We rent end-of-line machines to packing firms and repair them at our own cost.
We need a collaborative palletizing robot cell that takes cartons from its own length of conveyor and stacks them on two pallets, 360 cells a year.

1. Cartons are 546 × 305 × 345 mm and weigh up to 6 kg. Other closed cartons, down to 300 × 200 mm on top, must be picked without changing the gripper.
2. The pallets are 1200 × 1176 × 132 mm and stand on the floor. Stacks rise to 1500 mm above the floor, out to the corners. A pallet truck may push a pallet home with 1000 N.
3. Eight cartons a minute while nobody is near, each within 10 mm of its place.
4. The arm carries 10 kg at its tool face, gripper included. The face follows ISO 9409-1-50-4-M6, like the grippers we own. Some jobs tilt the load 30° in any direction.
5. Cartons arrive centred within 5 mm, 500 to 550 mm above the floor.
6. Floor space is 3.6 × 4.0 m with pallets. Mass is below 500 kg without them. No foundation.
7. No fence; the installation must pass ISO 10218-2. Our customers fit their own area scanners, which need a safe input.
8. Supply is 230 V single-phase, 4 kW at most, and air at 0.6 MPa.
9. If mains or air fails, the arm stays up and the carton stays on it.
10. The halls are dry, with card dust. Work runs in two shifts.
11. A fitter with hand tools changes any joint of the arm within two hours, without teaching the pallet positions again.
12. The price aim is 30,000 dollars a cell.
13. We expect a maker with machining, sheet metal, welding, coating and electronics assembly, and with suppliers for castings, forgings, mouldings, extrusions, rubber and drives.

**Design reasoning**

**The far corner sets the arm**

With one pallet on each side of the arm, a 546 mm carton in the far corner has its centre 1.45 m from the base axis. Both pallets end to end on one side would put it at 1.69 m and ask for a longer, heavier arm. I take links of 800 and 700 mm and a wrist offset of 140 mm, which reach 1.64 m ahead.

The wrist hangs 671 mm above the bottom of the carton: 345 for the carton, 210 for the gripper, 116 for the last joint. Stacking from 132 to 1500 mm therefore moves the wrist between 803 and 1826 mm above the floor. The shoulder stands near the middle, at 1305 mm. A lifting column is the alternative, but without one a carton's top still reaches 1.73 m at the far corner. That saves a drive and a guide to buy and repair.

Cartons at the pallet's near edge fold the elbow to about 153°. The forearm passes beside the upper arm, so the elbow may bend to 160°.

**Six joints from three sizes**

Level stacking needs five joints. Tilting the load any way needs the sixth.

At full reach, 10 kg puts 10 × 9.81 × 1.64 = 161 N m on the shoulder. The arm's own estimated masses bring this to about 390. The shoulder joint is rated 380 N m and peaks at 750. With a carton in the far corner it needs about 350 to 370. The elbow needs about 160 of its rated 170. The load's centre hangs half a metre below the wrist and 140 mm ahead of its first joint. Tilted 30° outward, it asks 10 × 9.81 × 0.37 = 36 N m of that joint, which is rated 50. With the forearm level, the same tilt adds 23 N m at the elbow and brings it to about 183, above its rating but well under its peak of 400.

One joint size throughout would simplify spares, but would hang three shoulder joints, each about 12 kg, on the wrist. Six sizes would fill our stores. I use two large, one medium and three small joints, all built alike: frameless motor, strain wave gear, crossed roller bearing, spring-applied brake, two encoders and a drive board. At 120:1, 390 N m asks 3.3 N m of the motor. The shoulder's 6 N m brake holds 6 × 120 = 720 N m.

**Castings, tubes and screw rings**

The price aim decides the housings. Milling the medium one from solid starts with an 11 kg block, most of it chips. Die-casting tools are hard to repay at 360 to 1080 pieces a year. So the housings are sand-cast in A356 and bored. Their screw bosses are thicker than the walls that feed them, so the foundry must add risers and chills.

The links are 6061 tubes, Ø106 and Ø80 with 4 mm walls, bonded into turned collars. Ten kilograms at full reach lowers the tool by about 1.1 mm through both tubes. That suits a 10 mm stacking tolerance, so carbon fibre isn't worth its price.

Each joint plugs into the next with a spigot, a dowel and a ring of radial screws under a rubber band. At 750 N m the most loaded of the shoulder's twelve M5 screws takes 2 × 750 / (12 × 0.073) = 1.7 kN, or 120 MPa. The lowest joint stands on a web inside the cast foot. Its twelve M8 screws hold 12 × 16 kN × 0.15 × 0.065 m = 1870 N m by friction.

**A pad for cartons of any size**

Suction cups would have to be moved for each carton size. I use a 370 × 250 mm foam-faced pad with 66 ball valves, which shut where no carton lies. Shutting them all takes 66 × 3.6 = 238 L/min, and the ejector draws 300. At 30 kPa the pad holds 500 N. Because the valves also shut on an empty pad, two sensors in it must confirm the carton.

**The cabinet stands under the arm**

A separate cabinet would take floor space and run cables across it. The 360 mm wide cabinet fits between the pallets, and a 140 × 140 × 6 mm column passes through it, so its 1.5 mm sheet carries none of the arm's load. Under 390 N m the column tilts by 0.17 mrad, which is 0.3 mm at full reach.

The base is an 8 mm deck on two 160 × 80 × 3 mm girders. A 50 mm slab of the same outline would weigh 430 kg, nearly the whole allowance. A stop beam runs out along each pallet, and a buffer on it meets the pallet's outer corner. A 1000 N push there bends the beam to about 16 MPa. An M10 anchor holds each beam's floor support; the two come with the cell and are set before it first runs.

The conveyor has fifteen rollers at 100 mm pitch, linked by guarded round belts and driven by one gearmotor. It stands on its own feet.

**Cables through the joints**

An outside hose would catch on stacks. Power, bus and air run through the hollow shafts instead, power and bus from board to board. The cores lie loose so that they can twist. The air tube parts at the elbow and at the tool flange.

**Building and changing a joint**

Each joint is assembled, run in and taught its zero from its dowel and notch, and its board keeps that zero. The arm is then built from the foot outward. To change a joint, the fitter takes off caps and bands, unplugs the cables, draws back the air tube and undoes the screws at both its ends. Notch and spigot leave about 0.03 + 0.07 mm at 73 mm radius, or 2.2 mm at full reach. The lowest joint's key stands in a radial slot in the foot, also with 0.03 mm of play. A round hole beside the spigot would need 0.3 mm, which with the spigot's 0.07 makes 9 mm at full reach.

**Check against the brief**

- *Reach and stack height:* met by geometry for the 546 mm carton, at both edges of the pallet. Missed for small flat ones: a 300 × 200 mm carton may lie 1.53 m out, where the arm gets down to the pallet only if the carton is about 260 mm high or more. Question to the buyer: are flatter ones stacked there? They'd need a longer arm. Room beside a full stack is to be tested.
- *Cartons:* 6 kg is met. The gripper weighs an estimated 3.4 kg and leaves 6.6. A centred 300 × 200 mm carton covers 52 valves, worth about 400 N; its leakage is to be tested.
- *Pallet push:* met for the beam, at 16 of S235's 235 MPa. Whether the base, held by friction and the two floor anchors, stays in place is to be tested.
- *Eight a minute:* to be tested, with the customer's scanner. Without one the arm doesn't run; even if it did so at 250 mm/s, a 90° swing alone would take 7 s.
- *Within 10 mm:* to be tested. The conveyor's 394 mm lane doesn't centre cartons, so any drift on it counts.
- *10 kg payload:* to be tested over the pallets, where a level load takes up to 370 of the shoulder's 380 N m and 160 of the elbow's 170 on estimated masses. Missed as a lasting load at full stretch, where the shoulder stands about 3% over its rating.
- *Tool face:* met, though a gripper with a solid centring boss fits only once the connectors are taken out of the recess.
- *30° tilt:* met for the wrist. Missed as a lasting load with the forearm level, where the elbow stands about 8% over its rating, and at full stretch the shoulder about 9%. The controller must limit the time above the ratings; how long is to be worked out.
- *Infeed height:* met, 527 mm.
- *Floor space:* met, 3.23 × 3.54 m.
- *Mass:* met, about 400 kg.
- *No foundation:* to be tested. Base and cabinet resist tipping with about 260 × 9.81 × 0.4 = 1000 N m, against the shoulder's 750 peak. Braking a swing adds to that, so every cell is anchored at the beams' floor supports.
- *No fence, ISO 10218-2:* to be tested. The safe scanner input is there. Contact force is worked out from motor currents and stops the arm at 150 N, which may be too much for some parts of the body. So the safety controller lets the arm run only with a scanner, with which it stands still while anyone is in reach.
- *Supply:* 4 kW is to be tested. The two supplies and the gearmotor deliver 3360 W, which leaves 640 for losses. The arm's supply can't run the three big joints at rated torque and full speed together, so the controller slows them. Air isn't shown: the ejector draws its 300 L/min at the full 0.6 MPa, but regulator, valve and tubes take some of that first. What then remains must be worked out against the 238 L/min that shut the valves.
- *Mains failure:* met while the hall's air lasts. The brakes hold the arm, with 720 N m against 413 at the shoulder and 360 against 183 at the elbow, and the air valve stays where it was.
- *Air failure:* missed for leaky cartons. At an estimated 1.8 L/min a hole, 2 L/s enters a chamber of about 1.2 L, and the grip lasts less than a second. A tank with a non-return valve must feed the ejector until anyone in reach has been warned off and the arm has set the carton down. A power cut can stop the compressor too, so a battery must then move the arm; both sizes are to be worked out.
- *Joint change:* two hours is to be tested. Keeping the pallet positions isn't shown: key and spigot of the lowest joint leave (0.03 + 0.07) / 67 × 1640 = 2.4 mm at full reach. The foot comes off with that joint, and its dowels add 0.02 / 85 × 1640 = 0.4 mm. Notch and spigot at the joint's upper end add 2.2 mm at right angles to these. Together that is 3.6 of the 10 mm allowed, and a carton may arrive 5 mm off centre. Little is left for the new joint's taught zero, so its error must be worked out, and keys and spigots may have to fit closer.
- *Dust and two shifts:* to be tested, above all the twisting cores.
- *Price:* not costed. Cast housings, three joint sizes, aluminium tubes and the lack of torque sensors serve it.
- *Maker:* the drawn pieces keep to the trades you list, except the cable tubes, which are hardened to 50 HRC. A supplier for that must be found.

One nuisance remains: the cabinet door swings over a pallet, so that pallet must be empty before the door opens.

The model below has no tank, battery or time limit yet, and the two floor anchors aren't drawn. Next:

1. Get the buyer's answer, which may change the arm, and size and add tank and battery. All of these hold up its release.
2. Set the time limit, without which payload and tilt stay missed. It holds up the release too.
3. Before release, also work out the air loss and the new joint's zero, cost the cell, and find a supplier for the hardened tubes.

design.py (build123d, millimetres) builds the pieces and their assembly, and ends with product, the parts list, where each made piece names the folder of its shop programs. Its other words: bodies: what moves as one, the first standing still; joins: how the copies of a body hold; joints: a tree, each at 0 in the pose drawn; couples: gears, screws, belts and cables; cables: drawn only; order: each copy with the way it comes from, and how far; show: about six seconds of the product at work; yearly: how many are made in a year; spec: the ratings, loads, sizes and flows of such a product; drives: what moves each axis; tools: tool points with their payload; unit: two parts of one bought reducer or screw. Part 1 of 5:

FILE: design.py
"""Collaborative palletizing cell, 10 kg: a six-axis arm on its control cabinet, between two pallets, fed by a roller conveyor."""

import math
from functools import cache
from types import SimpleNamespace

from build123d import *


# ---------------------------------------------------------------- Sizes of the arm
SHOULDER_Z = 1305  # J2 above the floor
UPPER_ARM = 800
FOREARM = 700
JOINT_GAP = 1  # between a housing and its output flange
BAND_T, BAND_STRETCH = 1.5, 0.7
GASKET_T, GASKET_GAP = 1, 0.85
CAST_STOCK, CAST_FILLET = 2, 2.5
SLIP, BOND, TIGHT, SNUG, RUBBER_GRIP = 0.04, 0.08, 0.05, 0.01, 0.3  # on the diameter: pilots, bonded seats, press fits, bearing seats and dowels, seals and sleeves
DOWEL_PLAY = 0.03  # in the piece that slips over a dowel
PCB_T = 1.6
BEARING_W, TUBE_BEARING_W = 7, 4
CARRIER_T, CARRIER_SPIGOT, PRELOAD_GAP = 8, 3, 0.6
CARRIER_ANGLES = (75, 150, -150, -75)
PILLAR_ANGLES = (45, 180, -45)
BRAKE_ANGLES = (0, 120, -120)
LEAD_ANGLE = 110
CAP_ANGLES = (41, 122)  # of the rim screws, on the barrel's round and on the swell's
FIELD_DEPTH = 0.8  # of the sunk field beside a cap's ribs

# A joint's own frame: z along its axis toward the cap, x out through its branch, origin where the two cross.
# The first two lines of each size are its outside; the lines below them are its inside
LARGE = SimpleNamespace(
    name="Large", r=87, swell=32, out=100, step=-84, seam=88, top=116, branch=104, branch_r=80, collar=16, band=15,
    cap_round=8, cap_inset=7.5, cap_m=4, cap_screw=25, grooves=7, groove_w=5, groove_depth=3, groove_pitch=11, groove_x=46, field_x=-30, field_r=67, field_corner=12,
    wall=6, cap_floor=6, socket_r=73, spigot=15, play=0.07, radial_m=5, radial_screw=16, screws=12, key=(5, 10), key_out=4, key_z=4,
    gear=40, ratio=120, gear_r=80, seal_w=6, cross_w=20, cross_split=64, cross_bore=48, ring_m=6, ring_screw=65, ring_sink=8, inner_screw=25,
    web=-31, web_t=15, floor=-11, teeth_w=24, cup_r=51, boss_r=34, boss_z=-84, boss_h=14, boss_circle=24, boss_m=8, boss_screw=25, pin=(6, 22), pin_circle=27.5, flange_t=14, recess_r=47,
    stator_r=57.5, stator_h=39, rotor_r=37, sleeve=6.5, seat=33, carrier_m=4, watts=1200, rated=380, peak=750, speed=120,
    bearing="6808", shaft_r=20, bearing_r=26, shaft_bore=15, flats=36, shaft_seal=5, tube_r=12.5, tube_wall=1.5, tube_bearing="6705", tube_bearing_r=16, tube_seal_r=16, tube_seal=4,
    brake_r=40, brake_h=22, brake_screw=30, brake_nm=6, ring_r=26, pillar_r=45, pillar=30, riser=10, board="Large", core=4, bus=4, lead=7,
    grams=dict(spline=1900, flex=450, wave=600, outer=950, inner=750, stator=1050, rotor=380, brake=650, disc=30),
)
MEDIUM = SimpleNamespace(
    name="Medium", r=69, swell=26, out=89, step=-69, seam=76, top=105, branch=85, branch_r=65, collar=16, band=13,
    cap_round=6, cap_inset=6.5, cap_m=4, cap_screw=25, grooves=6, groove_w=5, groove_depth=3, groove_pitch=10, groove_x=34, field_x=-23, field_r=54, field_corner=10,
    wall=5, cap_floor=6, socket_r=59, spigot=14, play=0.06, radial_m=4, radial_screw=12, screws=12, key=(5, 10), key_out=4, key_z=4,
    gear=32, ratio=120, gear_r=63, seal_w=5, cross_w=16, cross_split=50, cross_bore=37, ring_m=5, ring_screw=55, ring_sink=7, inner_screw=20,
    web=-30, web_t=15, floor=-12, teeth_w=20, cup_r=41, boss_r=28, boss_z=-75, boss_h=11, boss_circle=20, boss_m=6, boss_screw=20, pin=(5, 18), pin_circle=23, flange_t=12, recess_r=36,
    stator_r=42.5, stator_h=36, rotor_r=27, sleeve=6, seat=31, carrier_m=4, watts=700, rated=170, peak=400, speed=120,
    bearing="6806", shaft_r=15, bearing_r=21, shaft_bore=12, flats=27, shaft_seal=5, tube_r=10, tube_wall=1, tube_bearing="6704", tube_bearing_r=13.5, tube_seal_r=13, tube_seal=4,
    brake_r=35, brake_h=19, brake_screw=25, brake_nm=3, ring_r=22, pillar_r=45, pillar=25, riser=10, board="Large", core=3.3, bus=4, lead=5,
    grams=dict(spline=1000, flex=220, wave=300, outer=520, inner=400, stator=560, rotor=190, brake=420, disc=25),
)
SMALL = SimpleNamespace(
    name="Small", r=45, swell=17, out=72, step=-60, seam=50, top=72, branch=58, branch_r=41, collar=10, band=10,
    cap_round=4, cap_inset=5, cap_m=3, cap_screw=20, grooves=5, groove_w=3, groove_depth=2, groove_pitch=6, groove_x=20, field_x=-9, field_r=35, field_corner=7,
    wall=4, cap_floor=4.5, socket_r=36.5, spigot=11, play=0.05, radial_m=3, radial_screw=10, screws=8, key=(3, 8), key_out=2.5, key_z=3,
    gear=20, ratio=100, gear_r=40, seal_w=4, cross_w=12, cross_split=30, cross_bore=21, ring_m=3, ring_screw=40, ring_sink=5, inner_screw=16,
    web=-27, web_t=13, floor=-15, teeth_w=14, cup_r=26, boss_r=17.5, boss_z=-61, boss_h=8, boss_circle=12, boss_m=4, boss_screw=16, pin=(3, 14), pin_circle=14, flange_t=10, recess_r=19,
    stator_r=30, stator_h=24, rotor_r=19, sleeve=4, seat=18, carrier_m=3, watts=250, rated=50, peak=100, speed=180,
    bearing="6804", shaft_r=10, bearing_r=16, shaft_bore=8, flats=18, shaft_seal=4, tube_r=7.5, tube_wall=1, tube_bearing="6702", tube_bearing_r=10.5, tube_seal_r=10.5, tube_seal=3,
    brake_r=24, brake_h=13, brake_screw=20, brake_nm=1, ring_r=16, pillar_r=28, pillar=18, riser=8, board="Small", core=2.2, bus=3, lead=4,
    grams=dict(spline=300, flex=60, wave=90, outer=160, inner=110, stator=220, rotor=70, brake=130, disc=8),
)
for s in (LARGE, MEDIUM, SMALL):
    s.neck_r = s.r - 1.5
    s.face = -s.out - s.collar  # the output flange's shoulder, on which the next piece stops
    s.radial_z = s.band / 2  # of the radial screws, from that shoulder
    s.notch_w, s.notch_depth = s.key[0] + SLIP, s.key_z + s.key[0] / 2 + 0.5  # for the dowel that clocks a spigot in its socket
    s.cross_z = -s.out + s.seal_w + 1
    s.outer_circle = (s.gear_r + s.cross_split) / 2
    s.inner_circle = (s.cross_split + s.cross_bore) // 2
    s.web_top = s.web + s.web_t
    s.stator_z = s.web_top + 3
    s.carrier_circle = s.stator_r + (4.5 if s.carrier_m == 4 else 3)
    s.carrier_r = s.carrier_circle + s.carrier_m
    s.rear_bearing = s.seat - CARRIER_SPIGOT
    s.brake_z = s.seat + CARRIER_T
    s.brake_circle = s.brake_r - 4
    s.head_z = s.brake_z + s.pillar
    s.board_z = s.head_z + PCB_T + s.riser
    s.wave_z = s.web - s.teeth_w + 2
    s.tube_z = s.boss_z - s.flange_t + 2
    s.tube_top = s.head_z + 2 * TUBE_BEARING_W
    s.cap_z = s.seam + GASKET_GAP
    s.cap_seat = s.seam + s.cap_screw - 2 * s.cap_m  # under the heads of the cap's screws
    s.rim_boss_r, s.rim_boss_h = s.cap_inset - 1, 4.5 * s.cap_m  # the housing's bosses for those screws
# The drive boards, and on them the mouths or middles of the sockets and the holes for the motor socket's pegs and the cable ties
BOARDS = {
    "Large": SimpleNamespace(r=55, swell=24, slot=22, plug_z=4, pillar_r=LARGE.pillar_r, pegs=[(-11.2, 25.3), (-11.2, 36.7)], ties={"in": (16, -15), "out": (16, -47), "wrist": (-14, -7)}, sockets={
        "in": (-7.5, -21), "out": (-7.5, -38.5), "wrist": (-23, 0), "motor": (-2.5, 31), "thermistor": (-8, 48), "brake": (-71, 13), "encoder": (-36, -46), "bus in": (42, 18), "bus out": (42, -18)}),
    "Small": SimpleNamespace(r=34, swell=17, slot=14, plug_z=3, pillar_r=SMALL.pillar_r, pegs=[], ties={"in": (13, -10.5), "out": (9, -29)}, sockets={
        "in": (-7.5, -11), "out": (-7.5, -25.5), "tool": (-35.5, 19.5), "motor": (2, 18), "thermistor": (-3, 29.8), "brake": (-39.5, -16), "encoder": (-29.7, -23.8), "bus in": (23.5, 11.6), "bus out": (23.5, -11.6)}),
}
PEG_HOLE, TIE_HOLE = 3, 2.7
# A gap pad lies on the large board's bridge, under a boss of the cap: its 9 W at rated current pass at 1 K/W
BRIDGE_X, BRIDGE_Y, GAP_PAD_L, GAP_PAD_W, GAP_PAD_T, GAP_PAD_SQUEEZE = -39.5, 30.5, 20, 33, 5, 0.35

SHOULDER_OFFSET = LARGE.branch - LARGE.face
ELBOW_OFFSET = MEDIUM.branch - MEDIUM.face
WRIST_OFFSET = SMALL.branch - SMALL.face
UPPER_TUBE_R, FORE_TUBE_R, TUBE_WALL, TUBE_BOND = 53, 40, 4, 0.2
FORE_SEAT_R = 39.5  # the forearm tube's turned ends
SHOULDER_COLLAR, ELBOW_COLLAR, WRIST_COLLAR, COLLAR_RIM = 26, 23, 52, 8
FOOT_SIDE, FOOT_T, FOOT_CORNER = 190, 25, 10
FOOT_BOLT, FOOT_DOWEL = 78, 85  # 4 x M12 on a circle of 220
FOOT_HOLLOW_R, FOOT_WINDOW_Z, FOOT_WEB_R, FOOT_WEB_T = 74, 42, 52, 16
FOOT_COVER_W, FOOT_COVER_Z, FOOT_COVER_T, FOOT_COVER_EDGE = 88, (9, 58), 3, 6  # on the door's side, over the cables' second window
BASE_CIRCLE, BASE_M, BASE_SCREW, BASE_DOWEL_R = 65, 8, 30, 67  # 12 screws at 16 kN clamp J1's flange to the foot's web, and hold 1870 N m by friction
BASE_DOWEL, BASE_SLOT = (6, 14), 8  # only keys J1's flange to the foot, which centres it by its spigot; so the dowel's slot there lies along the radius
FOOT_SLOT, FOOT_DOWEL_DEPTH = 10, 11  # the second dowel stands in a slot, so that the two needn't agree on their distance
TOOL_Z, TOOL_STEP_Z, TOOL_STEP_R = -116, -97, 37
TOOL_R, TOOL_CIRCLE, TOOL_RECESS_R = 31.5, 25, 15.75  # ISO 9409-1-50-4-M6
INSERT_Z, INSERT_T, INSERT_AIR_Y, INSERT_SOCKET_Y, INSERT_SCREW = -96, 8, -5, 7, 20  # air coupling and tool socket, in the flange's recess

# ---------------------------------------------------------------- Sizes of the gripper
STEM_L, STEM_R, STEM_WALL, STEM_FLANGE_T, STEM_FOOT_R, STEM_CIRCLE, STEM_SOCKET = 175, 15, 3, 8, 39, 32, 5
PAD_L, PAD_W, PAD_CORNER = 370, 250, 4
PAD_H, VALVE_T, RETAINER_T, FOAM_T = 19, 6, 1, 12
PAD_ROOF, PAD_RIM, PAD_POCKET_R, PAD_ISLAND, PAD_LANE = 3, 12, 8.5, 34, 13
VALVE_PITCH, VALVE_COLUMNS, VALVE_ROWS, FOAM_HOLE, FOAM_SQUEEZE = 30, 11, 7, 18, 3.5  # 66 holes hold 500 N at 30 kPa of vacuum
VALVE_BALL, VALVE_CHAMBER, VALVE_SEAT = 4, 5.3, 2.5  # 3.6 L/min lifts a ball: an open hole shuts its valve, the leak through a carton doesn't
VALVE_POCKET_L, VALVE_POCKET_W, VALVE_POCKET_DEPTH = 220, 20, 4  # lighten the valve plate between its columns
EJECTOR_X, EJECTOR_L, EJECTOR_W, EJECTOR_H, EJECTOR_SCREWS, EJECTOR_EXHAUST = 15, 150, 24, 14, (-52, 52), 75
EJECTOR_BODY, EJECTOR_BODY_W, EJECTOR_INTAKE = (40, 145), 70, 120
EJECTOR_AIR, EJECTOR_LEAD, EJECTOR_BOSS = 5.5, -6.5, 8  # its push-in fitting and its socket stand up through the pad's roof, into the stem
CARTON_SENSORS, CARTON_SENSOR_L = [(3 * VALVE_PITCH, 2 * VALVE_PITCH), (-3 * VALVE_PITCH, -2 * VALVE_PITCH)], 20  # each looks through a hole of the foam, in place of a valve
GRIPPER_L = STEM_L + PAD_H + GASKET_GAP + VALVE_T + RETAINER_T + FOAM_T - FOAM_SQUEEZE

# ---------------------------------------------------------------- Sizes of the station
DECK_Z, DECK_T, DECK_REAR, DECK_FRONT, DECK_HALF = 180, 8, -842, 603, 380
SKIRT_Z, BOX_T, REAR_BOX_W, CROSS_BOX_W, CROSS_BOX_HALF = 5, 4, 150, 275, 745
GIRDER_H, GIRDER_W, GIRDER_WALL, GIRDER_Y = 160, 80, 3, 300
LEVEL_Z, LEVEL_T, LEVEL_W, REAR_LEVEL_Y, FRONT_LEVEL_Y = 50, 20, 100, 270, 660
REAR_LEVEL_X, FRONT_LEVEL_X = DECK_REAR + 60, DECK_FRONT + 85
BEAM_W, BEAM_H, BEAM_WALL, BEAM_ROOT, BEAM_END, BEAM_SCREWS = 100, 90, 4, 520, 1708, (40, 180)
BEAM_X = DECK_FRONT + CROSS_BOX_W - BOX_T - BEAM_W / 2
BEAM_TOP = DECK_Z - BOX_T
BUFFER_Y, BUFFER_Z, BUFFER_W, BUFFER_H, BUFFER_WALL = 1460, 114, 60, 40, 3  # behind each beam
SHOE_T, SHOE_TOE, SHOE_TAB, SHOE_SCREW_X, SHOE_SCREW_Y, HEEL_W, HEEL_H, HEEL_WALL = 4, 60, 75, 22, 55, 40, 63, 3
TRAY_X, TRAY_L, TRAY_W, TRAY_BAR, TRAY_H, TRAY_SCREW = 467, 270, 510, 35, 25, 180
COLUMN_W, COLUMN_WALL, SOLE_W, SOLE_T, SOLE_BOLT, BACKING_W, BACKING_T = 140, 6, 300, 15, 125, 60, 20
MOUNT_Z, MOUNT_T = 1100, 25
COLUMN_HEAD_T, MOUNT_SCREW, MOUNT_SINK = 15, 50, 13  # the finished mounting plate is bolted on the column's welded head
CABLE_X = 170  # where the cables rise through the cabinet
PALLET_L, PALLET_W, PALLET_H = 1200, 1176, 132

# The cabinet's own frame stands on the deck, under J1
SHEET_T, CAB_FRONT, CAB_REAR, CAB_HALF, CAB_H, CAB_CHAMFER, CAB_SLOPE = 1.5, 330, -820, 180, 915, 25, 255
CAB_SEAMS, CAB_LIP, CAB_SILL = (-107, 120), 15, 28
SILL_Y, ROOF_SCREWS = 164, (-175, -88, 101, 205)
SILL_SCREWS = {1: (-670, -175, -60, 73, 170), -1: (-790, -175, -60, 73, 170)}  # on the door's side and on the vent's
ROOF_X, FRONT_TABS, EARTH_X, FRONT_EARTH_X, ROOF_HOLE = -200, (137, 265), -600, 235, 90
ROOF_SEAL_W, ROOF_SEAL_T, DOOR_SEAL_W, DOOR_SEAL_T = 8, 3, 10, 4.5  # foam, squeezed by a third
DOOR_HINGE_X, DOOR_MARGIN, DOOR_GAP, DOOR_SILL = -212, 38, 3, 45
HINGE_Z, HINGE_LEAF, HINGE_H, HINGE_PIN_Y, HINGE_HOLE_X, HINGE_HOLE_Z = (165, 705), 25, 50, 6, 17, 15
LOCK_X, LOCK_Z = -738, (125, 510)
VENT_X, VENT_Z, VENT_W, VENT_CUT, VENT_SCREW = -345, 798, 150, 124, 68
OUTLET_Z, SWITCH_Y, SWITCH_Z = 150, 70, 560  # in the back wall
LAMP_X, LAMP_Y = -483, 130
SCREEN_U, SCREEN_W, SCREEN_H, SCREEN_RIM, BUTTON_U, BUTTON_Y = 220, 280, 200, 12, 55, (-120, -60, 0, 60, 120)  # on the slope
PORT_Y, PORT_Z, MAINS_INLET, AIR_GLAND = 113, (187, 261), (-113, 40), (85, 305)
DOOR_EARTH, DECK_EARTH = (-250, 230), (-520, 70)
AIR_Z, AIR_X, AIR_Y, AIR_SCREW_Z, AIR_GAUGE_R = 423, 45, (-45, 20), 480, 11
BACKPLATE_X, BACKPLATE_Z, BACKPLATE_L, BACKPLATE_H, BACKPLATE_T, BACKPLATE_OFF, BACKPLATE_EDGE = -500, 350, 520, 560, 2, 20, 15
DIN_Z, DIN_L = 200, 480
# On the backplate: middle (x, z), length, height, depth
UNITS = {"Servo supply": (-70, -170, 306, 178, 64), "Controller": (-110, 20, 220, 150, 60), "Brake chopper": (180, -170, 80, 130, 55), "Vacuum valve": (140, 20, 110, 40, 35),
         "Safety controller": (135, 85, 170, 60, 50), "Precharge resistor": (140, -45, 90, 30, 26)}
# On the rail: middle x, width, height, depth
MODULES = {"Precharge relay": (-214, 17.5, 90, 90), "Breaker": (-185, 36, 85, 70), "Arm breaker": (-156, 18, 85, 70), "Brake fuse": (-136, 17.5, 80, 60), "Contactor": (-100, 45, 80, 90), "Safety relay": (0, 45, 100, 115),
           "Logic supply": (54, 55, 125, 110), "Terminal block": (135, 100, 55, 48), "Motor relay": (196, 17.5, 90, 70)}
CONTACTOR_PITCH = 50
JBOX_L, JBOX_W, JBOX_H, JBOX_Z, JBOX_SCREW_Y, JBOX_SCREW_Z, JBOX_LID_Y = 152, 190, 60, 1097, 55, 16, 84

RAIL_START, RAIL_END, RAIL_W, RAIL_H, RAIL_WALL, RAIL_Y, RAIL_Z = 840, 2380, 50, 75, 3, 222, 448
ROLLERS, ROLLER_PITCH, ROLLER_R, ROLLER_Z, AXLE_R, AXLE_FLATS, AXLE_END = 15, 100, 25, 502, 6, 10, 9
ROLLER_X = [RAIL_END - ROLLER_R - k * ROLLER_PITCH for k in range(ROLLERS)]
HEAD_Y, HEAD_R, GROOVE_Y, GROOVE_R, CORD = 154, 19, (167, 180), 14.5, 5  # the rollers' belt heads
TROUGH_Y, TROUGH_Z, RAIL_DUCTS, CLIP_Z = 157, 464, (871, 2215), (150, 300)
RAIL_INNER, RAIL_TOP = RAIL_Y - RAIL_W / 2, RAIL_Z + RAIL_H
LEG_X, LEG_Y, LEG_W, LEG_WALL, LEG_Z, LEG_PLATE_T, BRACE_W, BRACE_WALL, BRACE_Z = (920, 2150), 217, 60, 3, 70, 20, 40, 2, 167
GUIDE_H, GUIDE_FOOT, GUIDE_T, GUIDE_SCREW_Y, GUIDE_SCREWS = 50, 20, 6, 11, range(-700, 701, 200)
MOTOR_X, MOTOR_Z, GEARBOX_W, GEARBOX_BOLT, BRACKET_L, BRACKET_Z, BELT_TAKE_UP = 2318, 375, 104, 42.5, 124, 304, 6
PULLEY_Y, PULLEY_R, BELT_W, BELT_T = 268, 17.5, 15, 2  # HTD 5M, 22 teeth
GUARD_Y, GUARD_L, GUARD_Z, GUARD_SCREWS, GUARD_SCREW_Y = 295, 134, 296, (2270, 2320), 237
BLOCK_L, SHAFT_END, MOTOR_SHAFT_R, MOTOR_SHAFT_L = 50, 284, 7.5, 42
MOTOR_Y = RAIL_Y + RAIL_W / 2 - BOX_T  # the gearbox's face: the belt pulls 25 from it, with 460 N at the rated torque
GEARBOX_L, MOTOR_L, FAN_COVER_L = 118, 293, 50
STOP_X, STOP_T, STOP_TOP, SENSOR_Z, PALLET_SENSOR, STOP_EARTH = 855, 5, 558, 542, (470, 60), (100, 470)
CARTON_L, CARTON_W, CARTON_H = 546, 305, 345

# ---------------------------------------------------------------- Standard fasteners
# Cap screws in the arm are of class 12.9; they, the radial screws and all set screws go in with thread locker
PITCH = {3: 0.5, 4: 0.7, 5: 0.8, 6: 1, 8: 1.25, 12: 1.75, 16: 2}
TAP_DRILL = {3: 2.5, 4: 3.3, 5: 4.2, 6: 5, 8: 6.8, 12: 10.2, 16: 14}
CLEARANCE = {3: 3.4, 4: 4.5, 5: 5.5, 6: 6.6, 8: 9, 12: 13.5}
COUNTERBORE = {3: 6, 4: 7.4, 5: 9.5, 6: 11, 8: 14, 12: 20}
CAP_HEAD = {3: (5.5, 2.5), 4: (7, 3), 5: (8.5, 4), 6: (10, 5), 8: (13, 6), 12: (18, 10)}  # ISO 4762: head, key
BUTTON_HEAD = {3: (5.7, 2), 4: (7.6, 2.5), 5: (9.5, 3), 6: (10.5, 4), 8: (14, 5)}  # ISO 7380: head, key
WASHER = {4: (4.3, 9, 0.8), 6: (6.4, 12, 1.6)}  # ISO 7089: bore, outside, thickness
RIVET_NUT = {4: (6, 10), 5: (7, 12), 6: (9, 14), 8: (11, 16)}  # hole, length
SUNK = 0.4  # a countersunk head lies so far under the face
UP, DOWN = (0, 0, 1), (0, 0, -1)
ON_PLANE = (Align.CENTER, Align.CENTER, Align.MIN)


# ---------------------------------------------------------------- Sketches and features that many pieces share
def polar(r, angle, z=0.0):
    return (r * math.cos(math.radians(angle)), r * math.sin(math.radians(angle)), z)


def spaced(count, offset=0.0):
    return [(k + offset) * 360 / count for k in range(count)]


def square(x, y):
    return [(-x, -y), (x, -y), (x, y), (-x, y)]


def frame(origin=(0, 0, 0), x=None, z=UP):
    return Plane(origin, x_dir=x, z_dir=z).location


def chamfered(points):
    """The corners of a profile; a third number at a corner is its chamfer."""
    out = []
    for k, (r, z, *size) in enumerate(points):
        if not size:
            out.append((r, z))
        for other in (points[k - 1], points[(k + 1) % len(points)]) if size else ():
            reach = math.dist((r, z), other[:2])
            out.append((r + (other[0] - r) * size[0] / reach, z + (other[1] - z) * size[0] / reach))
    return out


def outline(points, plane=Plane.XY):
    """A closed sketch through the points; a third number at a corner is its radius."""
    with BuildSketch(plane) as sketch:
        with BuildLine():
            Polyline([p[:2] for p in points], close=True)
        make_face()
        for x, y, radius in (p for p in points if len(p) > 2):
            fillet(sketch.vertices().sort_by_distance((x, y, 0))[0], radius)
    return sketch.sketch


def profile(points):
    """Half the section of a round piece, as (radius, z)."""
    return outline(chamfered(points), Plane.XZ)


def ring(inner, outer, z0, z1, edge=0.0):
    return profile([(r, z, edge) if edge and r else (r, z) for r, z in ((inner, z0), (outer, z0), (outer, z1), (inner, z1))])


def oval(r, swell, z=0.0):
    """A barrel's outline, drawn out by the swell on the side away from the branch."""
    with BuildSketch(Plane.XY.offset(z)) as sketch:
        with Locations((-swell / 2, 0)):
            SlotCenterToCenter(swell, 2 * r)
    return sketch.sketch


def panel(length, width, corner=0.0, plane=Plane.XY):
    return outline([(x, y, corner) if corner else (x, y) for x, y in square(length / 2, width / 2)], plane)


def strip(points, t, plane=Plane.XY):
    """The section of a folded sheet: one face follows the points, the metal lies to the left, and bends have an inside radius of t."""
    ways = [(Vector(*b) - Vector(*a)).normalized() for a, b in zip(points, points[1:])]
    right, left = [], []
    for k, point in enumerate(points):
        a, b = ways[max(k - 1, 0)], ways[min(k, len(ways) - 1)]
        shift = Vector(-a.Y - b.Y, a.X + b.X) * (t / (1 + a.dot(b)))
        turn = a.cross(b).Z
        radii = ((), ()) if abs(turn) < 1e-9 else ((2 * t,), (t,)) if turn > 0 else ((t,), (2 * t,))
        right.append((*point, *radii[0]))
        left.append((point[0] + shift.X, point[1] + shift.Y, *radii[1]))
    return outline(right + left[::-1], plane)


def flange(plane, a, b, height, t):
    """Folds a flange up from the edge a-b of a plate that lies on the plane, left of that edge. It stands 2 t outside the edge."""
    start, end = plane.from_local_coords(a), plane.from_local_coords(b)
    along = (end - start).normalized()
    across = Plane(start, x_dir=along.cross(plane.z_dir), z_dir=-along)
    extrude(strip([(-t, 0), (2 * t, 0), (2 * t, height)], t, across), (end - start).length, dir=along)


def hole(at, along, d, depth, **more):
    """One line of a hole table. The depth is that of the full diameter; "flat" holes have no drill's point."""
    return dict(at=tuple(at), along=tuple(along), d=d, depth=depth, **more)


def tapped(at, along, m, length, pitch=None):
    """A thread of that length, drilled three pitches deeper."""
    fine = dict(pitch=pitch) if pitch else {}
    return hole(at, along, m - pitch if pitch else TAP_DRILL[m], length + 3 * (pitch or PITCH[m]), tap=m, tap_depth=length, **fine)


def reamed(at, along, d, length, play=0.0):
    """The seat of a dowel that goes so far in."""
    return hole(at, along, d - 0.2, length + 1, ream=d + play)


def counterbored(at, along, m, sink, depth):
    return [hole(at, along, CLEARANCE[m], depth), hole(at, along, COUNTERBORE[m], sink, flat=True)]


def countersunk(at, along, m, depth):
    return hole(at, along, CLEARANCE[m], depth, countersink=2.24 * m + 2 * SUNK)


def for_rivet_nut(at, m, wall):
    return hole(at, DOWN, RIVET_NUT[m][0], wall, countersink=RIVET_NUT[m][0] + 1)


def drill(holes):
    """Cuts the holes of a table from the piece that is being built."""
    tools = []
    for h in holes:
        r, depth = h.get("ream", h["d"]) / 2, h["depth"]
        wall = [(r, 0)]
        if "tap" in h:
            wall = [(h["tap"] / 2, 0), (h["tap"] / 2, h["tap_depth"]), (r, h["tap_depth"])]
        if "countersink" in h:
            wall = [(h["countersink"] / 2, 0), (r, h["countersink"] / 2 - r)]
        point = 0 if h.get("flat") else r / math.tan(math.radians(59))
        tools.append(frame(h["at"], z=h["along"]) * drill_body(((0, 0), *wall, (r, depth), (0, depth + point))))
    for size in sorted({h["d"] for h in holes}):
        add([tool for tool, h in zip(tools, holes) if h["d"] == size], mode=Mode.SUBTRACT)


@cache
def drill_body(points):
    return Solid.revolve(Face(Wire.make_polygon([(r, 0, z) for r, z in points])), 360, Axis.Z)


def moved(holes, place):
    """A hole table as it lies in another frame."""
    plane = Plane(place)
    return [{**h, "at": tuple(plane.from_local_coords(h["at"])), "along": tuple(plane.from_local_coords(h["along"]) - plane.origin)} for h in holes]


def threads(holes):
    return [{"male": False, "d": h["tap"], "pitch": h.get("pitch") or PITCH[h["tap"]], "from": list(h["at"]), "to": list(Vector(h["at"]) + Vector(h["along"]) * h["tap_depth"])} for h in holes if "tap" in h]


def round_piece(points, holes=()):
    with BuildPart() as piece:
        revolve(profile(points), Axis.Z)
        drill(holes)
    return piece.part


def plain_ring(inner, outer, z0, z1, edge=0.0):
    with BuildPart() as piece:
        revolve(ring(inner, outer, z0, z1, edge), Axis.Z)
    return piece.part


def plate(length, width, t, holes=(), corner=0.0):
    with BuildPart() as piece:
        extrude(panel(length, width, corner), t, dir=UP)
        drill(holes)
    return piece.part


def box_tube(w, h, wall, length, holes=()):
    """A length of hollow section along x from 0, w across y and h across z."""
    with BuildPart() as piece:
        with BuildSketch(Plane.YZ):
            RectangleRounded(w, h, 2 * wall)
            RectangleRounded(w - 2 * wall, h - 2 * wall, wall, mode=Mode.SUBTRACT)
        extrude(amount=length)
        drill(holes)
    return piece.part


@cache
def make_screw(standard, m, length):
    """ISO 4762, 7380, 10642 and 4026 socket screws."""
    r, tip = m / 2, min(0.12 * m, 0.6)
    shank = [(0, -length), (r, -length, tip)]
    with BuildPart() as screw:
        if standard == "ISO4762":
            (head, key), top = CAP_HEAD[m], m
            revolve(profile([*shank, (r, 0), (head / 2, 0), (head / 2, top, m / 10), (0, top)]), Axis.Z)
        elif standard == "ISO7380":
            (head, key), top = BUTTON_HEAD[m], 0.55 * m
            revolve(profile([*shank, (r, 0), (head / 2, 0), (head / 2, 0.15 * top), (0.4 * head, 0.6 * top), (0.65 * key, top), (0, top)]), Axis.Z)
        elif standard == "ISO10642":
            key, top = BUTTON_HEAD[m][1], 0
            revolve(profile([*shank, (r, -0.62 * m), (1.12 * m, 0), (0, 0)]), Axis.Z)
        else:
            key, top = m / 2, 0
            revolve(profile([*shank, (r, 0), (0, 0)]), Axis.Z)
        with BuildSketch(Plane.XY.offset(top)):
            RegularPolygon(key / 2, 6, major_radius=False)
        extrude(amount=-0.4 * m, mode=Mode.SUBTRACT)
    return screw.part


@cache
def make_nut(d, flats, height):
    with BuildPart() as nut:
        with BuildSketch():
            RegularPolygon(flats / 2, 6, major_radius=False)
            Circle(d / 2, mode=Mode.SUBTRACT)
        extrude(amount=height)
    return nut.part


@cache
def make_washer(m):
    bore, outside, t = WASHER[m]
    return plain_ring(bore / 2, outside / 2, 0, t)


@cache
def make_rivet_nut(m):
    """Its small head lies flush at z = 0. Setting folds a bead out behind the tube's wall, which isn't drawn"""
    d, length = RIVET_NUT[m]
    return round_piece([(m / 2, -length), (d / 2, -length, 0.3), (d / 2, -0.5), (d / 2 + 0.5, 0), (m / 2 + 0.3, 0), (m / 2 + 0.3, m + 2 - length), (m / 2, m + 2 - length)])


@cache
def make_ball_bearing(bore, outside, width, inner):
    split = (bore + 0.32 * (outside - bore)) / 2
    return plain_ring(bore / 2, split, 0, width) if inner else plain_ring(split + 0.1, outside / 2, 0, width, 0.3)


# ---------------------------------------------------------------- Joint housings and caps
def branch_frame(s):
    """On the branch's end face, z pointing out."""
    return frame((s.branch, 0, 0), x=DOWN, z=(1, 0, 0))


def socket_profile(s):
    """What the lathe takes from a socket whose face lies at z = 0: its bore, and the rebate for the band."""
    bore = [(0, 0), (s.socket_r + 0.5, 0), (s.socket_r, -0.5), (s.socket_r, -s.spigot - 1), (0, -s.spigot - 1)]
    rebate = [(s.branch_r - BAND_T, 0), (s.branch_r + 1, 0), (s.branch_r + 1, -s.band), (s.branch_r - BAND_T, -s.band)]
    return bore, rebate


def socket_holes(s, r=None):
    r = r or s.branch_r - BAND_T
    return [countersunk(polar(r, a, -s.radial_z), polar(-1, a), s.radial_m, r - s.socket_r + 1) for a in spaced(s.screws, 0.5)]


def spigot_holes(s, z):
    """The radial threads of a spigot that points down from a shoulder at z, and the seat of its dowel."""
    length = s.radial_screw + SUNK - (s.branch_r - BAND_T - s.socket_r) + 2 * PITCH[s.radial_m]
    screws = [tapped(polar(s.socket_r, a, z - s.radial_z), polar(-1, a), s.radial_m, math.ceil(length)) for a in spaced(s.screws, 0.5)]
    return screws + [reamed((s.socket_r, 0, z - s.key_z), (-1, 0, 0), s.key[0], s.key[1] - s.key_out)]


def cap_screws(s, inward=0.0):
    near, far = (polar(s.r - s.cap_inset - inward, a) for a in CAP_ANGLES)
    return [(x, side * y) for x, y in ((near[0], near[1]), (far[0] - s.swell, far[1])) for side in (1, -1)]


def cap_room(s, z, boss):
    """The inside of a housing's rim or a cap, with a boss at each rim screw."""
    with BuildSketch(Plane.XY.offset(z)) as sketch:
        add(oval(s.r - s.wall, s.swell))
        with Locations(cap_screws(s)):
            Circle(boss, mode=Mode.SUBTRACT)
        fillet([v for v in sketch.vertices() if any(abs(math.dist((v.X, v.Y), p) - boss) < 1e-3 for p in cap_screws(s))], s.cap_m + 2.5)
    return sketch.sketch


def rim_holes(s):
    return [tapped((x, y, s.seam), DOWN, s.cap_m, 2.5 * s.cap_m) for x, y in cap_screws(s)]


def skin(s, neck_r, out, stock=0.0):
    """Barrel, swell, neck and branch. With stock, the faces that are machined stand so much further out."""
    with BuildPart() as body:
        extrude(oval(s.r, s.swell, s.step - stock), s.seam - s.step + 2 * stock, dir=UP)
        with BuildSketch(Plane.YZ):
            Circle(s.branch_r)
        extrude(amount=s.branch + stock)
        fillet([e for e in body.edges() if e.geom_type == GeomType.BSPLINE], 3)
        revolve(ring(0, neck_r + stock, -out - stock, s.step - stock), Axis.Z)
    return body.part


def housing_room(s, stock=0.0, prints=0.0):
    """The cored room round the motor's sleeve, in the swell and in the branch"""
    rim = s.seam - s.rim_boss_h
    with BuildPart() as room:
        extrude(oval(s.r - s.wall, s.swell, s.floor), rim - s.floor, dir=UP)
        fillet(room.edges().group_by(Axis.Z)[0], CAST_FILLET)
        extrude(cap_room(s, rim, s.rim_boss_r), s.seam - rim + stock + prints, dir=UP)
        with BuildPart(mode=Mode.PRIVATE) as pockets:
            with BuildSketch(Plane.YZ):
                Circle(s.socket_r - CAST_STOCK)
            extrude(amount=s.branch + stock + prints)
            revolve(ring(0, s.r - 0.5, -s.out, s.floor), Axis.Z, mode=Mode.SUBTRACT)
        add(pockets.part)
        with BuildPart():
            with BuildSketch(Plane.XY.offset(s.step + s.wall)) as crescent:
                add(oval(s.r - s.wall, s.swell))
                Rectangle(2 * s.r, 1.3 * s.r, align=(Align.MAX, Align.CENTER), mode=Mode.INTERSECT)
                Circle(s.r - 0.5, mode=Mode.SUBTRACT)
                fillet(crescent.vertices().filter_by(lambda v: abs(v.Y) > s.r / 2), CAST_FILLET + 0.5)
            fillet(extrude(amount=s.floor + 2 * CAST_FILLET - s.step - s.wall).edges().group_by(Axis.Z)[0], CAST_FILLET)
        sleeve = s.stator_r + s.sleeve
        foot = [(sleeve + CAST_FILLET + 0.5, s.floor - 1), (sleeve + CAST_FILLET + 0.5, s.floor), (sleeve, s.floor, CAST_FILLET)]
        revolve(outline([(0, s.floor - 1), *foot, (sleeve, s.seat + CAST_STOCK), (0, s.seat + CAST_STOCK)], Plane.XZ), Axis.Z, mode=Mode.SUBTRACT)
        with BuildSketch(Plane.XY.offset(s.floor)):
            for angle in CARRIER_ANGLES:
                with Locations(Rot(0, 0, angle)):
                    Rectangle(s.r - s.wall / 2 if abs(angle) < 90 else s.carrier_r + 2, 2.5 * s.carrier_m, align=(Align.MIN, Align.CENTER))
        extrude(amount=s.seat + CAST_STOCK - s.floor, mode=Mode.SUBTRACT)
    return room.part


def gear_bore(s):
    """From the output end: the seat of the gear and its bearing, then the shaft seal's"""
    return [(s.gear_r + 0.5, -s.out), (s.gear_r, -s.out + 0.5), (s.gear_r, s.web), (s.bearing_r + 0.5, s.web), (s.bearing_r, s.web + 0.5),
            (s.bearing_r, s.web + s.shaft_seal), (s.bearing_r - 2, s.web + s.shaft_seal), (s.bearing_r - 2, s.web_top - BEARING_W)]


def motor_bore(s):
    """From the cap's end: the seats of carrier, stator and front bearing"""
    r, seat = s.stator_r + BOND / 2, s.bearing_r + SLIP / 2
    return [(s.carrier_r + 0.3, s.seat + CAST_STOCK + 1), (s.carrier_r + 0.3, s.seat), (r + 0.5, s.seat), (r, s.seat - 0.5), (r, s.stator_z), (r - 2, s.stator_z), (r - 2, s.web_top),
            (seat + 0.5, s.web_top), (seat, s.web_top - 0.5), (seat, s.web_top - BEARING_W), (s.bearing_r - 2, s.web_top - BEARING_W)]


def housing_holes(s):
    grip = s.web - s.cross_z - s.ring_sink
    gear = [tapped(polar(s.outer_circle, a, s.web), UP, s.ring_m, s.ring_screw - grip + 2 * PITCH[s.ring_m]) for a in spaced(s.screws)]
    carrier = [tapped(polar(s.carrier_circle, a, s.seat), DOWN, s.carrier_m, 10) for a in CARRIER_ANGLES]
    return gear + carrier + rim_holes(s) + moved(socket_holes(s), branch_frame(s))


def cut_socket(s, place):
    for points in socket_profile(s):
        add(place * round_piece(points), mode=Mode.SUBTRACT)
    with Locations(place * Pos(s.socket_r - 1, 0, -s.notch_depth)):
        Box(s.branch_r - s.socket_r + 2, s.notch_w, s.notch_depth, align=(Align.MIN, Align.CENTER, Align.MIN), mode=Mode.SUBTRACT)  # under the band


@cache
def housing(size):
    s = SIZES[size]
    with BuildPart() as piece:
        add(skin(s, s.neck_r, s.out))
        add(housing_room(s), mode=Mode.SUBTRACT)
        bore = gear_bore(s) + motor_bore(s)[-2::-1]
        revolve(profile([(0, bore[0][1]), *bore, (0, bore[-1][1])]), Axis.Z, mode=Mode.SUBTRACT)
        cut_socket(s, branch_frame(s))
        drill(housing_holes(s))
    return piece.part


SIZES = {s.name: s for s in (LARGE, MEDIUM, SMALL)}
ELBOW_SOCKET = frame((0, 0, -MEDIUM.branch), x=(1, 0, 0), z=DOWN)


def make_large_housing():
    return housing("Large")


def make_medium_housing():
    return housing("Medium")


def make_small_housing():
    return housing("Small")


def elbow_room(stock=0.0, prints=0.0):
    s = MEDIUM
    rim, floor = s.seam - s.rim_boss_h, s.step + s.wall + 1
    with BuildPart() as room:
        extrude(oval(s.r - s.wall, s.swell, floor), rim - floor, dir=UP)
        fillet(room.edges().group_by(Axis.Z)[0], CAST_FILLET)
        extrude(cap_room(s, rim, s.rim_boss_r), s.seam - rim + stock + prints, dir=UP)
        revolve(ring(0, s.socket_r - CAST_STOCK, -s.branch - stock - prints, floor + 1), Axis.Z)
        with BuildSketch(Plane.YZ):
            Circle(s.socket_r - CAST_STOCK)
        extrude(amount=s.branch + stock + prints)
    return room.part


def elbow_holes():
    return rim_holes(MEDIUM) + moved(socket_holes(MEDIUM), branch_frame(MEDIUM)) + moved(socket_holes(MEDIUM), ELBOW_SOCKET)


@cache
def make_forearm_elbow():
    """The twin of the elbow's housing, without a drive: one socket takes J3's output, the other the forearm."""
    with BuildPart() as piece:
        add(skin(MEDIUM, MEDIUM.branch_r, MEDIUM.branch))
        add(elbow_room(), mode=Mode.SUBTRACT)
        cut_socket(MEDIUM, branch_frame(MEDIUM))
        cut_socket(MEDIUM, ELBOW_SOCKET)
        drill(elbow_holes())
    return piece.part


def groove_places(s):
    return [s.groove_x - k * s.groove_pitch for k in range(s.grooves)]


def cap_holes(s):
    return [h for x, y in cap_screws(s) for h in counterbored((x, y, s.top), DOWN, s.cap_m, s.top - s.cap_seat, s.top - s.cap_z)]


def cap_field(s):
    """The half-round field that is sunk in the cap over the swell."""
    with BuildSketch(Plane.XY.offset(s.top)) as sketch:
        with Locations((-s.swell, 0)):
            Circle(s.field_r)
        with Locations((s.field_x, 0)):
            Rectangle(2 * s.r, 2 * s.r, align=(Align.MIN, Align.CENTER), mode=Mode.SUBTRACT)
        fillet(sketch.vertices().group_by(Axis.X)[-1], s.field_corner)
    return sketch.sketch


def boss_face(s):
    return s.board_z + PCB_T + GAP_PAD_T - GAP_PAD_SQUEEZE


def deep_room(s):
    """The inside of a cap over a large board, round the boss that runs in from its wall and a rim screw to the bridge"""
    left, right = (BRIDGE_X + side * (GAP_PAD_L / 2 + 0.5) for side in (-1, 1))
    tip, root, wall, far, corner = BRIDGE_Y - GAP_PAD_W / 2 - 0.5, cap_screws(s)[2][1] - 3 * s.cap_m, s.r - s.wall, 2 * s.r, s.cap_m + 2.5
    with BuildSketch(Plane.XY.offset(boss_face(s))) as sketch:
        add(cap_room(s, 0, s.cap_m + 1.5))
        add(outline([(-far, -far), (far, -far), (far, wall), (right, wall, corner), (right, tip, 3), (left, tip, 3), (left, root, corner), (-far, root)]), mode=Mode.INTERSECT)
        fillet(sketch.vertices().filter_by(lambda v: abs(v.Y - root) < 1e-3).sort_by(Axis.X)[0], corner)
    return sketch.sketch


@cache
def cap(size):
    s = SIZES[size]
    with BuildPart() as piece:
        extrude(oval(s.r, s.swell, s.cap_z), s.top - s.cap_z, dir=UP)
        fillet(piece.edges().group_by(Axis.Z)[-1], s.cap_round)
        ceiling = s.top - s.cap_floor
        level = boss_face(s) if s.board == "Large" else ceiling
        if level > s.cap_z + 0.01:
            extrude(cap_room(s, s.cap_z, s.cap_m + 1.5), level - s.cap_z, dir=UP, mode=Mode.SUBTRACT)
        if level < ceiling:
            extrude(deep_room(s), ceiling - level, dir=UP, mode=Mode.SUBTRACT)
        with BuildSketch(Plane.XY.offset(s.top)):
            with Locations([(x, 0) for x in groove_places(s)]):
                Rectangle(s.groove_w, 2 * s.r + 2)
        extrude(amount=-s.groove_depth, mode=Mode.SUBTRACT)
        extrude(cap_field(s), FIELD_DEPTH, dir=DOWN, mode=Mode.SUBTRACT)
        drill(cap_holes(s))
    return piece.part


def make_large_cap():
    return cap("Large")


def make_medium_cap():
    return cap("Medium")


def make_small_cap():
    return cap("Small")


@cache
def make_cap_gasket(size):
    s = SIZES[size]
    with BuildPart() as piece:
        extrude(oval(s.r, s.swell), GASKET_T, dir=UP)
        extrude(cap_room(s, 0, s.cap_m + 1.8), GASKET_T, dir=UP, mode=Mode.SUBTRACT)
        drill([hole((x, y, 0), UP, CLEARANCE[s.cap_m], GASKET_T) for x, y in cap_screws(s)])
    return piece.part


@cache
def make_band(size):
    """The rubber ring over a socket's screws, shut in between two shoulders. It is drawn at its free size; stretched into its rebate it stands 0.7 proud"""
    s = SIZES[size]
    return plain_ring(s.branch_r - BAND_T - BAND_STRETCH, s.branch_r, -s.band, 0)


# ---------------------------------------------------------------- Made pieces inside a joint
PIN_ANGLES = spaced(4, 0.25)
TOOL_TURN = 22.5  # brings the gear's screws between the tool's

def flange_top(s):
    """The output flange's side toward the gear, from its collar to its bore: seal land, bearing seat, pilots."""
    land = s.gear_r - s.seal_w
    return [(s.branch_r, -s.out - JOINT_GAP, 0.5), (land, -s.out - JOINT_GAP), (land, s.cross_z - 0.5, 0.5), (s.cross_split - 1, s.cross_z - 0.5), (s.cross_split - 1, s.cross_z),
            (s.cross_bore - SLIP / 2, s.cross_z), (s.cross_bore - SLIP / 2, s.boss_z, 0.5), (s.tube_r + 1.2, s.boss_z), (s.tube_r + 1.2, s.boss_z + 2),
            (s.tube_r + BOND / 2, s.boss_z + 2, 0.3), (s.tube_r + BOND / 2, s.tube_z), (s.tube_r - s.tube_wall, s.tube_z)]


def flange_profile(s):
    end, spigot, floor = s.face - s.spigot, s.socket_r - s.play / 2, s.boss_z - s.flange_t
    return [(s.tube_r - s.tube_wall, floor, 1), (s.recess_r, floor), (s.recess_r, end, 1), (spigot, end, 0.8), (spigot, s.face), (s.branch_r, s.face, 0.3), *flange_top(s)]


def flange_grips(s):
    """Where the heads of the screws into the bearing and into the flexspline bear."""
    return s.cross_z - s.inner_screw + 2 * s.ring_m, s.boss_z - s.flange_t


def gear_holes(s, end, turn=0.0):
    """The screws into the bearing, and the screws and four spring pins by which the flexspline drives the flange. The pilot alone centres it; the pins yield to their holes."""
    ring_z, boss_z = flange_grips(s)
    holes = [h for a in spaced(s.screws) for h in counterbored(polar(s.inner_circle, a + turn, end), UP, s.ring_m, ring_z - end, s.cross_z - end)]
    holes += [hole(polar(s.boss_circle, a + turn, boss_z), UP, CLEARANCE[s.boss_m], s.flange_t) for a in spaced(8)]
    return holes + [hole(polar(s.pin_circle, a + turn, s.boss_z), DOWN, s.pin[0], s.flange_t) for a in PIN_ANGLES]


def flange_holes(s):
    return gear_holes(s, s.face - s.spigot) + spigot_holes(s, s.face)


@cache
def make_output_flange(size):
    return round_piece(flange_profile(SIZES[size]), flange_holes(SIZES[size]))


def base_flange_holes():
    s, end = LARGE, LARGE.face - LARGE.spigot
    screws = [tapped(polar(BASE_CIRCLE, a, end), UP, BASE_M, BASE_SCREW - FOOT_WEB_T + 3) for a in spaced(s.screws, 0.5)]
    return gear_holes(s, end) + screws + [reamed((BASE_DOWEL_R, 0, end), UP, BASE_DOWEL[0], BASE_DOWEL[1] / 2)]


@cache
def make_base_flange():
    """J1's output, which stands on its spigot's end in the foot."""
    return round_piece(flange_profile(LARGE), base_flange_holes())


def tool_flange_profile():
    s, floor = SMALL, SMALL.boss_z - SMALL.flange_t
    return [(s.tube_r - s.tube_wall, floor), (TOOL_RECESS_R, floor), (TOOL_RECESS_R, TOOL_Z, 0.5), (TOOL_R, TOOL_Z, 1), (TOOL_R, TOOL_STEP_Z), (TOOL_STEP_R, TOOL_STEP_Z, 2.5),
            (TOOL_STEP_R, s.face - 3), (s.branch_r, s.face - 3, 2), *flange_top(s)]


def tool_flange_holes():
    set_screw = tapped((0, TOOL_STEP_R, INSERT_Z + INSERT_T / 2), (0, -1, 0), 4, TOOL_STEP_R - TOOL_RECESS_R + 2)  # holds the insert
    return gear_holes(SMALL, TOOL_Z, TOOL_TURN) + [set_screw] + [tapped(polar(TOOL_CIRCLE, a, TOOL_Z), UP, 6, 14) for a in spaced(4, 0.5)] + [reamed(polar(TOOL_CIRCLE, 0, TOOL_Z), UP, 6, 8)]


@cache
def make_tool_flange():
    """J6's output, with the face of ISO 9409-1-50-4-M6."""
    return round_piece(tool_flange_profile(), tool_flange_holes())


TOOL_INSERT_R = TOOL_RECESS_R - SLIP / 2
TOOL_INSERT_PROFILE = [(0, 0), (TOOL_INSERT_R, 0, 0.5), (TOOL_INSERT_R, INSERT_T, 0.5), (0, INSERT_T)]
TOOL_INSERT_HOLES = [tapped((0, y, 0), UP, m, INSERT_T, pitch=1) for y, m in ((INSERT_AIR_Y, 12), (INSERT_SOCKET_Y, 8))]


@cache
def make_tool_insert():
    """The arm's air tube and tool lead end in it, and the gripper's plug in from below"""
    return round_piece(TOOL_INSERT_PROFILE, TOOL_INSERT_HOLES)


COUPLING_BACK, COUPLING_L, SOCKET_L, TOOL_PLUG_L = 11, 18, 4, 24


@cache
def make_tool_coupling():
    """Takes a 6 mm tube at each end; its hexagon bears on the insert at z = 0."""
    with BuildPart() as piece:
        add(make_nut(6, 14, 4))
        revolve(profile([(3, -COUPLING_BACK), (6, -COUPLING_BACK, 0.6), (6, 0), (5, 0), (5, COUPLING_L, 0.5), (3, COUPLING_L)]), Axis.Z)
    return piece.part


@cache
def make_tool_socket():
    with BuildPart() as piece:
        with BuildSketch():
            RegularPolygon(4.5, 6, major_radius=False)
        extrude(amount=SOCKET_L)
        revolve(profile([(0, -COUPLING_BACK), (4, -COUPLING_BACK, 0.6), (4, 0), (0, 0)]), Axis.Z)
    return piece.part


@cache
def make_tool_plug():
    return round_piece([(0, SOCKET_L), (4.5, SOCKET_L), (4.5, TOOL_PLUG_L - 6), (2.5, TOOL_PLUG_L), (0, TOOL_PLUG_L)])


UNION_L = 32


@cache
def make_air_union():
    return plain_ring(3, 5.5, 0, UNION_L, 0.5)


def shaft_profile(s):
    """From the wave generator's seat past the front bearing, the rotor, the rear bearing and the brake to the encoder's."""
    nose, seat, rotor, end = wave_seat(s), bearing_seat(s), s.shaft_r + 1.5 - BOND / 2, s.head_z - 1
    return [(s.shaft_bore, s.wave_z), (nose, s.wave_z, 0.4), (nose, s.web - 2), (seat, s.web - 2, 0.2), (seat, s.web_top), (s.shaft_r + 1.5, s.web_top), (s.shaft_r + 1.5, s.web_top + 1),
            (s.shaft_r + 3.5, s.web_top + 1), (s.shaft_r + 3.5, s.stator_z), (rotor, s.stator_z), (rotor, s.rear_bearing, 0.3), (seat, s.rear_bearing), (seat, s.brake_z, 0.3),
            (s.shaft_r - 0.5, s.brake_z), (s.shaft_r - 0.5, s.brake_z + s.brake_h + 1), (encoder_seat(s), s.brake_z + s.brake_h + 1), (encoder_seat(s), end, 0.3), (s.shaft_bore, end)]


def wave_seat(s):
    return s.shaft_r - 0.5 + TIGHT / 2


def bearing_seat(s):
    return s.shaft_r + SNUG / 2


def encoder_seat(s):
    return s.flats / 2 - 0.2


@cache
def make_motor_shaft(size):
    s = SIZES[size]
    with BuildPart() as piece:
        revolve(profile(shaft_profile(s)), Axis.Z)
        with Locations([(0, side * (s.flats / 2 + 2), s.brake_z + 1) for side in (1, -1)]):
            Box(2 * s.shaft_r, 4, s.brake_h, align=ON_PLANE, mode=Mode.SUBTRACT)  # flats that drive the brake's disc
    return piece.part


def cable_tube_profile(s):
    """Hardened to 50 HRC for the lip of its seal, and ground all along for that seal, its bearing and the output's encoder ring."""
    r = s.tube_r + SNUG / 2
    return [(s.tube_r - s.tube_wall, s.tube_z), (r, s.tube_z, 0.4), (r, s.tube_top, 0.4), (s.tube_r - s.tube_wall, s.tube_top)]


@cache
def make_cable_tube(size):
    return round_piece(cable_tube_profile(SIZES[size]))


def carrier_profile(s):
    spigot, lip = s.stator_r + (BOND - s.play) / 2, s.rear_bearing + BEARING_W + PRELOAD_GAP
    return [(s.bearing_r - 2.5, lip), (s.bearing_r + SLIP / 2, lip), (s.bearing_r + SLIP / 2, s.rear_bearing, 0.5), (spigot, s.rear_bearing, 0.5), (spigot, s.seat), (s.carrier_r, s.seat), (s.carrier_r, s.brake_z, 0.3), (s.bearing_r - 2.5, s.brake_z)]


def lead_circle(s):
    return (s.brake_r + s.stator_r) / 2 - 0.5


def carrier_holes(s):
    through = CARRIER_T + CARRIER_SPIGOT
    holes = [hole(polar(s.carrier_circle, a, s.brake_z), DOWN, CLEARANCE[s.carrier_m] - 0.2, through) for a in CARRIER_ANGLES]
    holes += [tapped(polar(s.pillar_r, a, s.brake_z), DOWN, 3, through) for a in PILLAR_ANGLES] + [tapped(polar(s.brake_circle, a, s.brake_z), DOWN, 3, through) for a in BRAKE_ANGLES]
    return holes + [hole(polar(lead_circle(s), LEAD_ANGLE, s.brake_z), DOWN, s.lead + 1, through)]


@cache
def make_carrier(size):
    """Holds the rear bearing, the brake and the pillars of the boards."""
    return round_piece(carrier_profile(SIZES[size]), carrier_holes(SIZES[size]))


@cache
def make_drive_board(size):
    """The servo drive under the cap; the cables rise through its slot."""
    b = BOARDS[size]
    with BuildPart() as piece:
        with BuildSketch():
            add(oval(b.r, b.swell))
            with Locations((b.r / 2, 0)):
                SlotCenterToCenter(b.r, b.slot, mode=Mode.SUBTRACT)
            with Locations([polar(b.pillar_r, a) for a in PILLAR_ANGLES]):
                Circle(1.6, mode=Mode.SUBTRACT)
        extrude(amount=PCB_T)
        drill([hole((x, y, 0), UP, d, PCB_T) for d, places in ((PEG_HOLE, b.pegs), (TIE_HOLE, b.ties.values())) for x, y in places])
    return piece.part


# ---------------------------------------------------------------- Bought parts inside a joint
@cache
def make_circular_spline(size):
    s = SIZES[size]
    z, teeth = s.cross_z + s.cross_w, s.web - s.teeth_w
    return round_piece([(s.cross_split + 0.5, z), (s.gear_r - SLIP / 2, z), (s.gear_r - SLIP / 2, s.web, 0.8), (s.cup_r + 0.3, s.web), (s.cup_r + 0.3, teeth), (s.cross_split + 0.5, teeth)],
                       [hole(polar(s.outer_circle, a, z), UP, CLEARANCE[s.ring_m], s.web - z) for a in spaced(s.screws)])


def flexspline_holes(s):
    screws = [tapped(polar(s.boss_circle, a, s.boss_z), UP, s.boss_m, s.boss_h) for a in spaced(8)]
    return screws + [hole(polar(s.pin_circle, a, s.boss_z), UP, s.pin[0], s.pin[1] - s.flange_t + 1) for a in PIN_ANGLES]


@cache
def make_flexspline(size):
    """Its boss keeps the diaphragm 2.2 clear of the output bearing (1.2 in the wrists); the diaphragm's rim works by 0.2 at most."""
    s = SIZES[size]
    top, bore = s.boss_z + s.boss_h, s.tube_r + 1.2 + SLIP / 2
    return round_piece([(bore, s.boss_z), (s.boss_r, s.boss_z), (s.boss_r, top - 0.8), (s.cup_r, top - 0.8), (s.cup_r, s.web - 1), (s.cup_r - 1, s.web - 1), (s.cup_r - 1, top), (bore, top)], flexspline_holes(s))


@cache
def make_wave_generator(size):
    """The oval cam in its thin bearing. Beyond the shaft's nose its hub holds the seal that runs on the cable tube."""
    s = SIZES[size]
    r, top, hub, end = s.cup_r - 1.2, s.web - 2, s.shaft_r + 4, s.wave_z - s.tube_seal
    return round_piece([(s.shaft_r - 0.5, s.wave_z), (s.tube_seal_r, s.wave_z), (s.tube_seal_r, end, 0.3), (hub, end), (hub, s.wave_z + 4), (r, s.wave_z + 4, 0.5), (r, top, 0.5), (s.shaft_r - 0.5, top)])


def cross_holes(s):
    return [tapped(polar(s.inner_circle, a, s.cross_z), UP, s.ring_m, s.cross_w) for a in spaced(s.screws)]


@cache
def make_cross_inner(size):
    s = SIZES[size]
    return round_piece([(s.cross_bore, s.cross_z), (s.cross_split - 0.2, s.cross_z), (s.cross_split - 0.2, s.cross_z + s.cross_w), (s.cross_bore, s.cross_z + s.cross_w)], cross_holes(s))


@cache
def make_cross_outer(size):
    s = SIZES[size]
    return round_piece([(s.cross_split, s.cross_z), (s.gear_r - SLIP / 2, s.cross_z), (s.gear_r - SLIP / 2, s.cross_z + s.cross_w, 0.5), (s.cross_split, s.cross_z + s.cross_w)],
                       [h for a in spaced(s.screws) for h in counterbored(polar(s.outer_circle, a, s.cross_z), UP, s.ring_m, s.ring_sink, s.cross_w)])


@cache
def make_lip_seal(shaft_r, bore_r, width):
    middle, rim, lip = (shaft_r + bore_r) / 2, bore_r + RUBBER_GRIP / 2, shaft_r - RUBBER_GRIP / 2
    return round_piece([(middle - 1, 0), (rim, 0), (rim, width), (bore_r - 1, width), (bore_r - 1, 1), (middle, 1), (shaft_r + 0.8, width - 1), (lip, width - 1), (lip, width - 1.8)])


@cache
def make_stator(size):
    """Laminations between their two potted winding heads."""
    s = SIZES[size]
    bore, top, head = s.rotor_r + 0.6, s.stator_z + s.stator_h, s.stator_r - 2.5
    return round_piece([(bore, s.stator_z), (bore + 1.5, s.stator_z), (bore + 1.5, s.stator_z - 2), (head, s.stator_z - 2), (head, s.stator_z), (s.stator_r, s.stator_z), (s.stator_r, top - 5),
                        (head, top - 5), (head, top, 1.5), (bore + 1.5, top, 1.5), (bore + 1.5, top - 5), (bore, top - 5)])


@cache
def make_rotor(size):
    s = SIZES[size]
    return plain_ring(s.shaft_r + 1.5, s.rotor_r, s.stator_z, s.stator_z + s.stator_h - 5)


@cache
def make_wave_washer(size):
    """Drawn flat in its gap; free, its waves stand 1.6 high"""
    s = SIZES[size]
    return plain_ring(s.bearing_r - 2.5, s.bearing_r - 0.2, 0, PRELOAD_GAP)


@cache
def make_brake(size):
    """Magnet, springs, armature and end plate."""
    s = SIZES[size]
    bore, room, top = s.shaft_r + 1, s.brake_circle - 2.5, s.brake_z + s.brake_h
    return round_piece([(bore, s.brake_z), (s.brake_r, s.brake_z), (s.brake_r, top, 0.5), (bore, top), (bore, top - 1.8), (room, top - 1.8), (room, top - 5.2), (bore, top - 5.2)],
                       [hole(polar(s.brake_circle, a, top), DOWN, CLEARANCE[3], s.brake_h) for a in BRAKE_ANGLES])


@cache
def make_brake_disc(size):
    s = SIZES[size]
    with BuildPart() as piece:
        with BuildSketch(Plane.XY.offset(s.brake_z + s.brake_h - 5)):
            Circle(s.brake_circle - 3)
            with BuildSketch(mode=Mode.SUBTRACT):
                Circle(s.shaft_r - 0.5 + SLIP)
                Rectangle(2 * s.shaft_r, s.flats + SLIP, mode=Mode.INTERSECT)
        extrude(amount=3)
    return piece.part


def ring_rim(s, z0, z1):
    """An encoder ring is a light press fit; a puller grips the groove in its rim."""
    middle = (z0 + z1) / 2
    return [(s.ring_r, z0), (s.ring_r, middle - 0.5), (s.ring_r - 1, middle - 0.5), (s.ring_r - 1, middle + 0.5), (s.ring_r, middle + 0.5), (s.ring_r, z1)]


@cache
def make_motor_ring(size):
    s = SIZES[size]
    bore, z0, z1 = encoder_seat(s) - SNUG, s.brake_z + s.brake_h + 1, s.head_z - 1
    return round_piece([(bore, z0), *ring_rim(s, z0, z1), (bore, z1)])
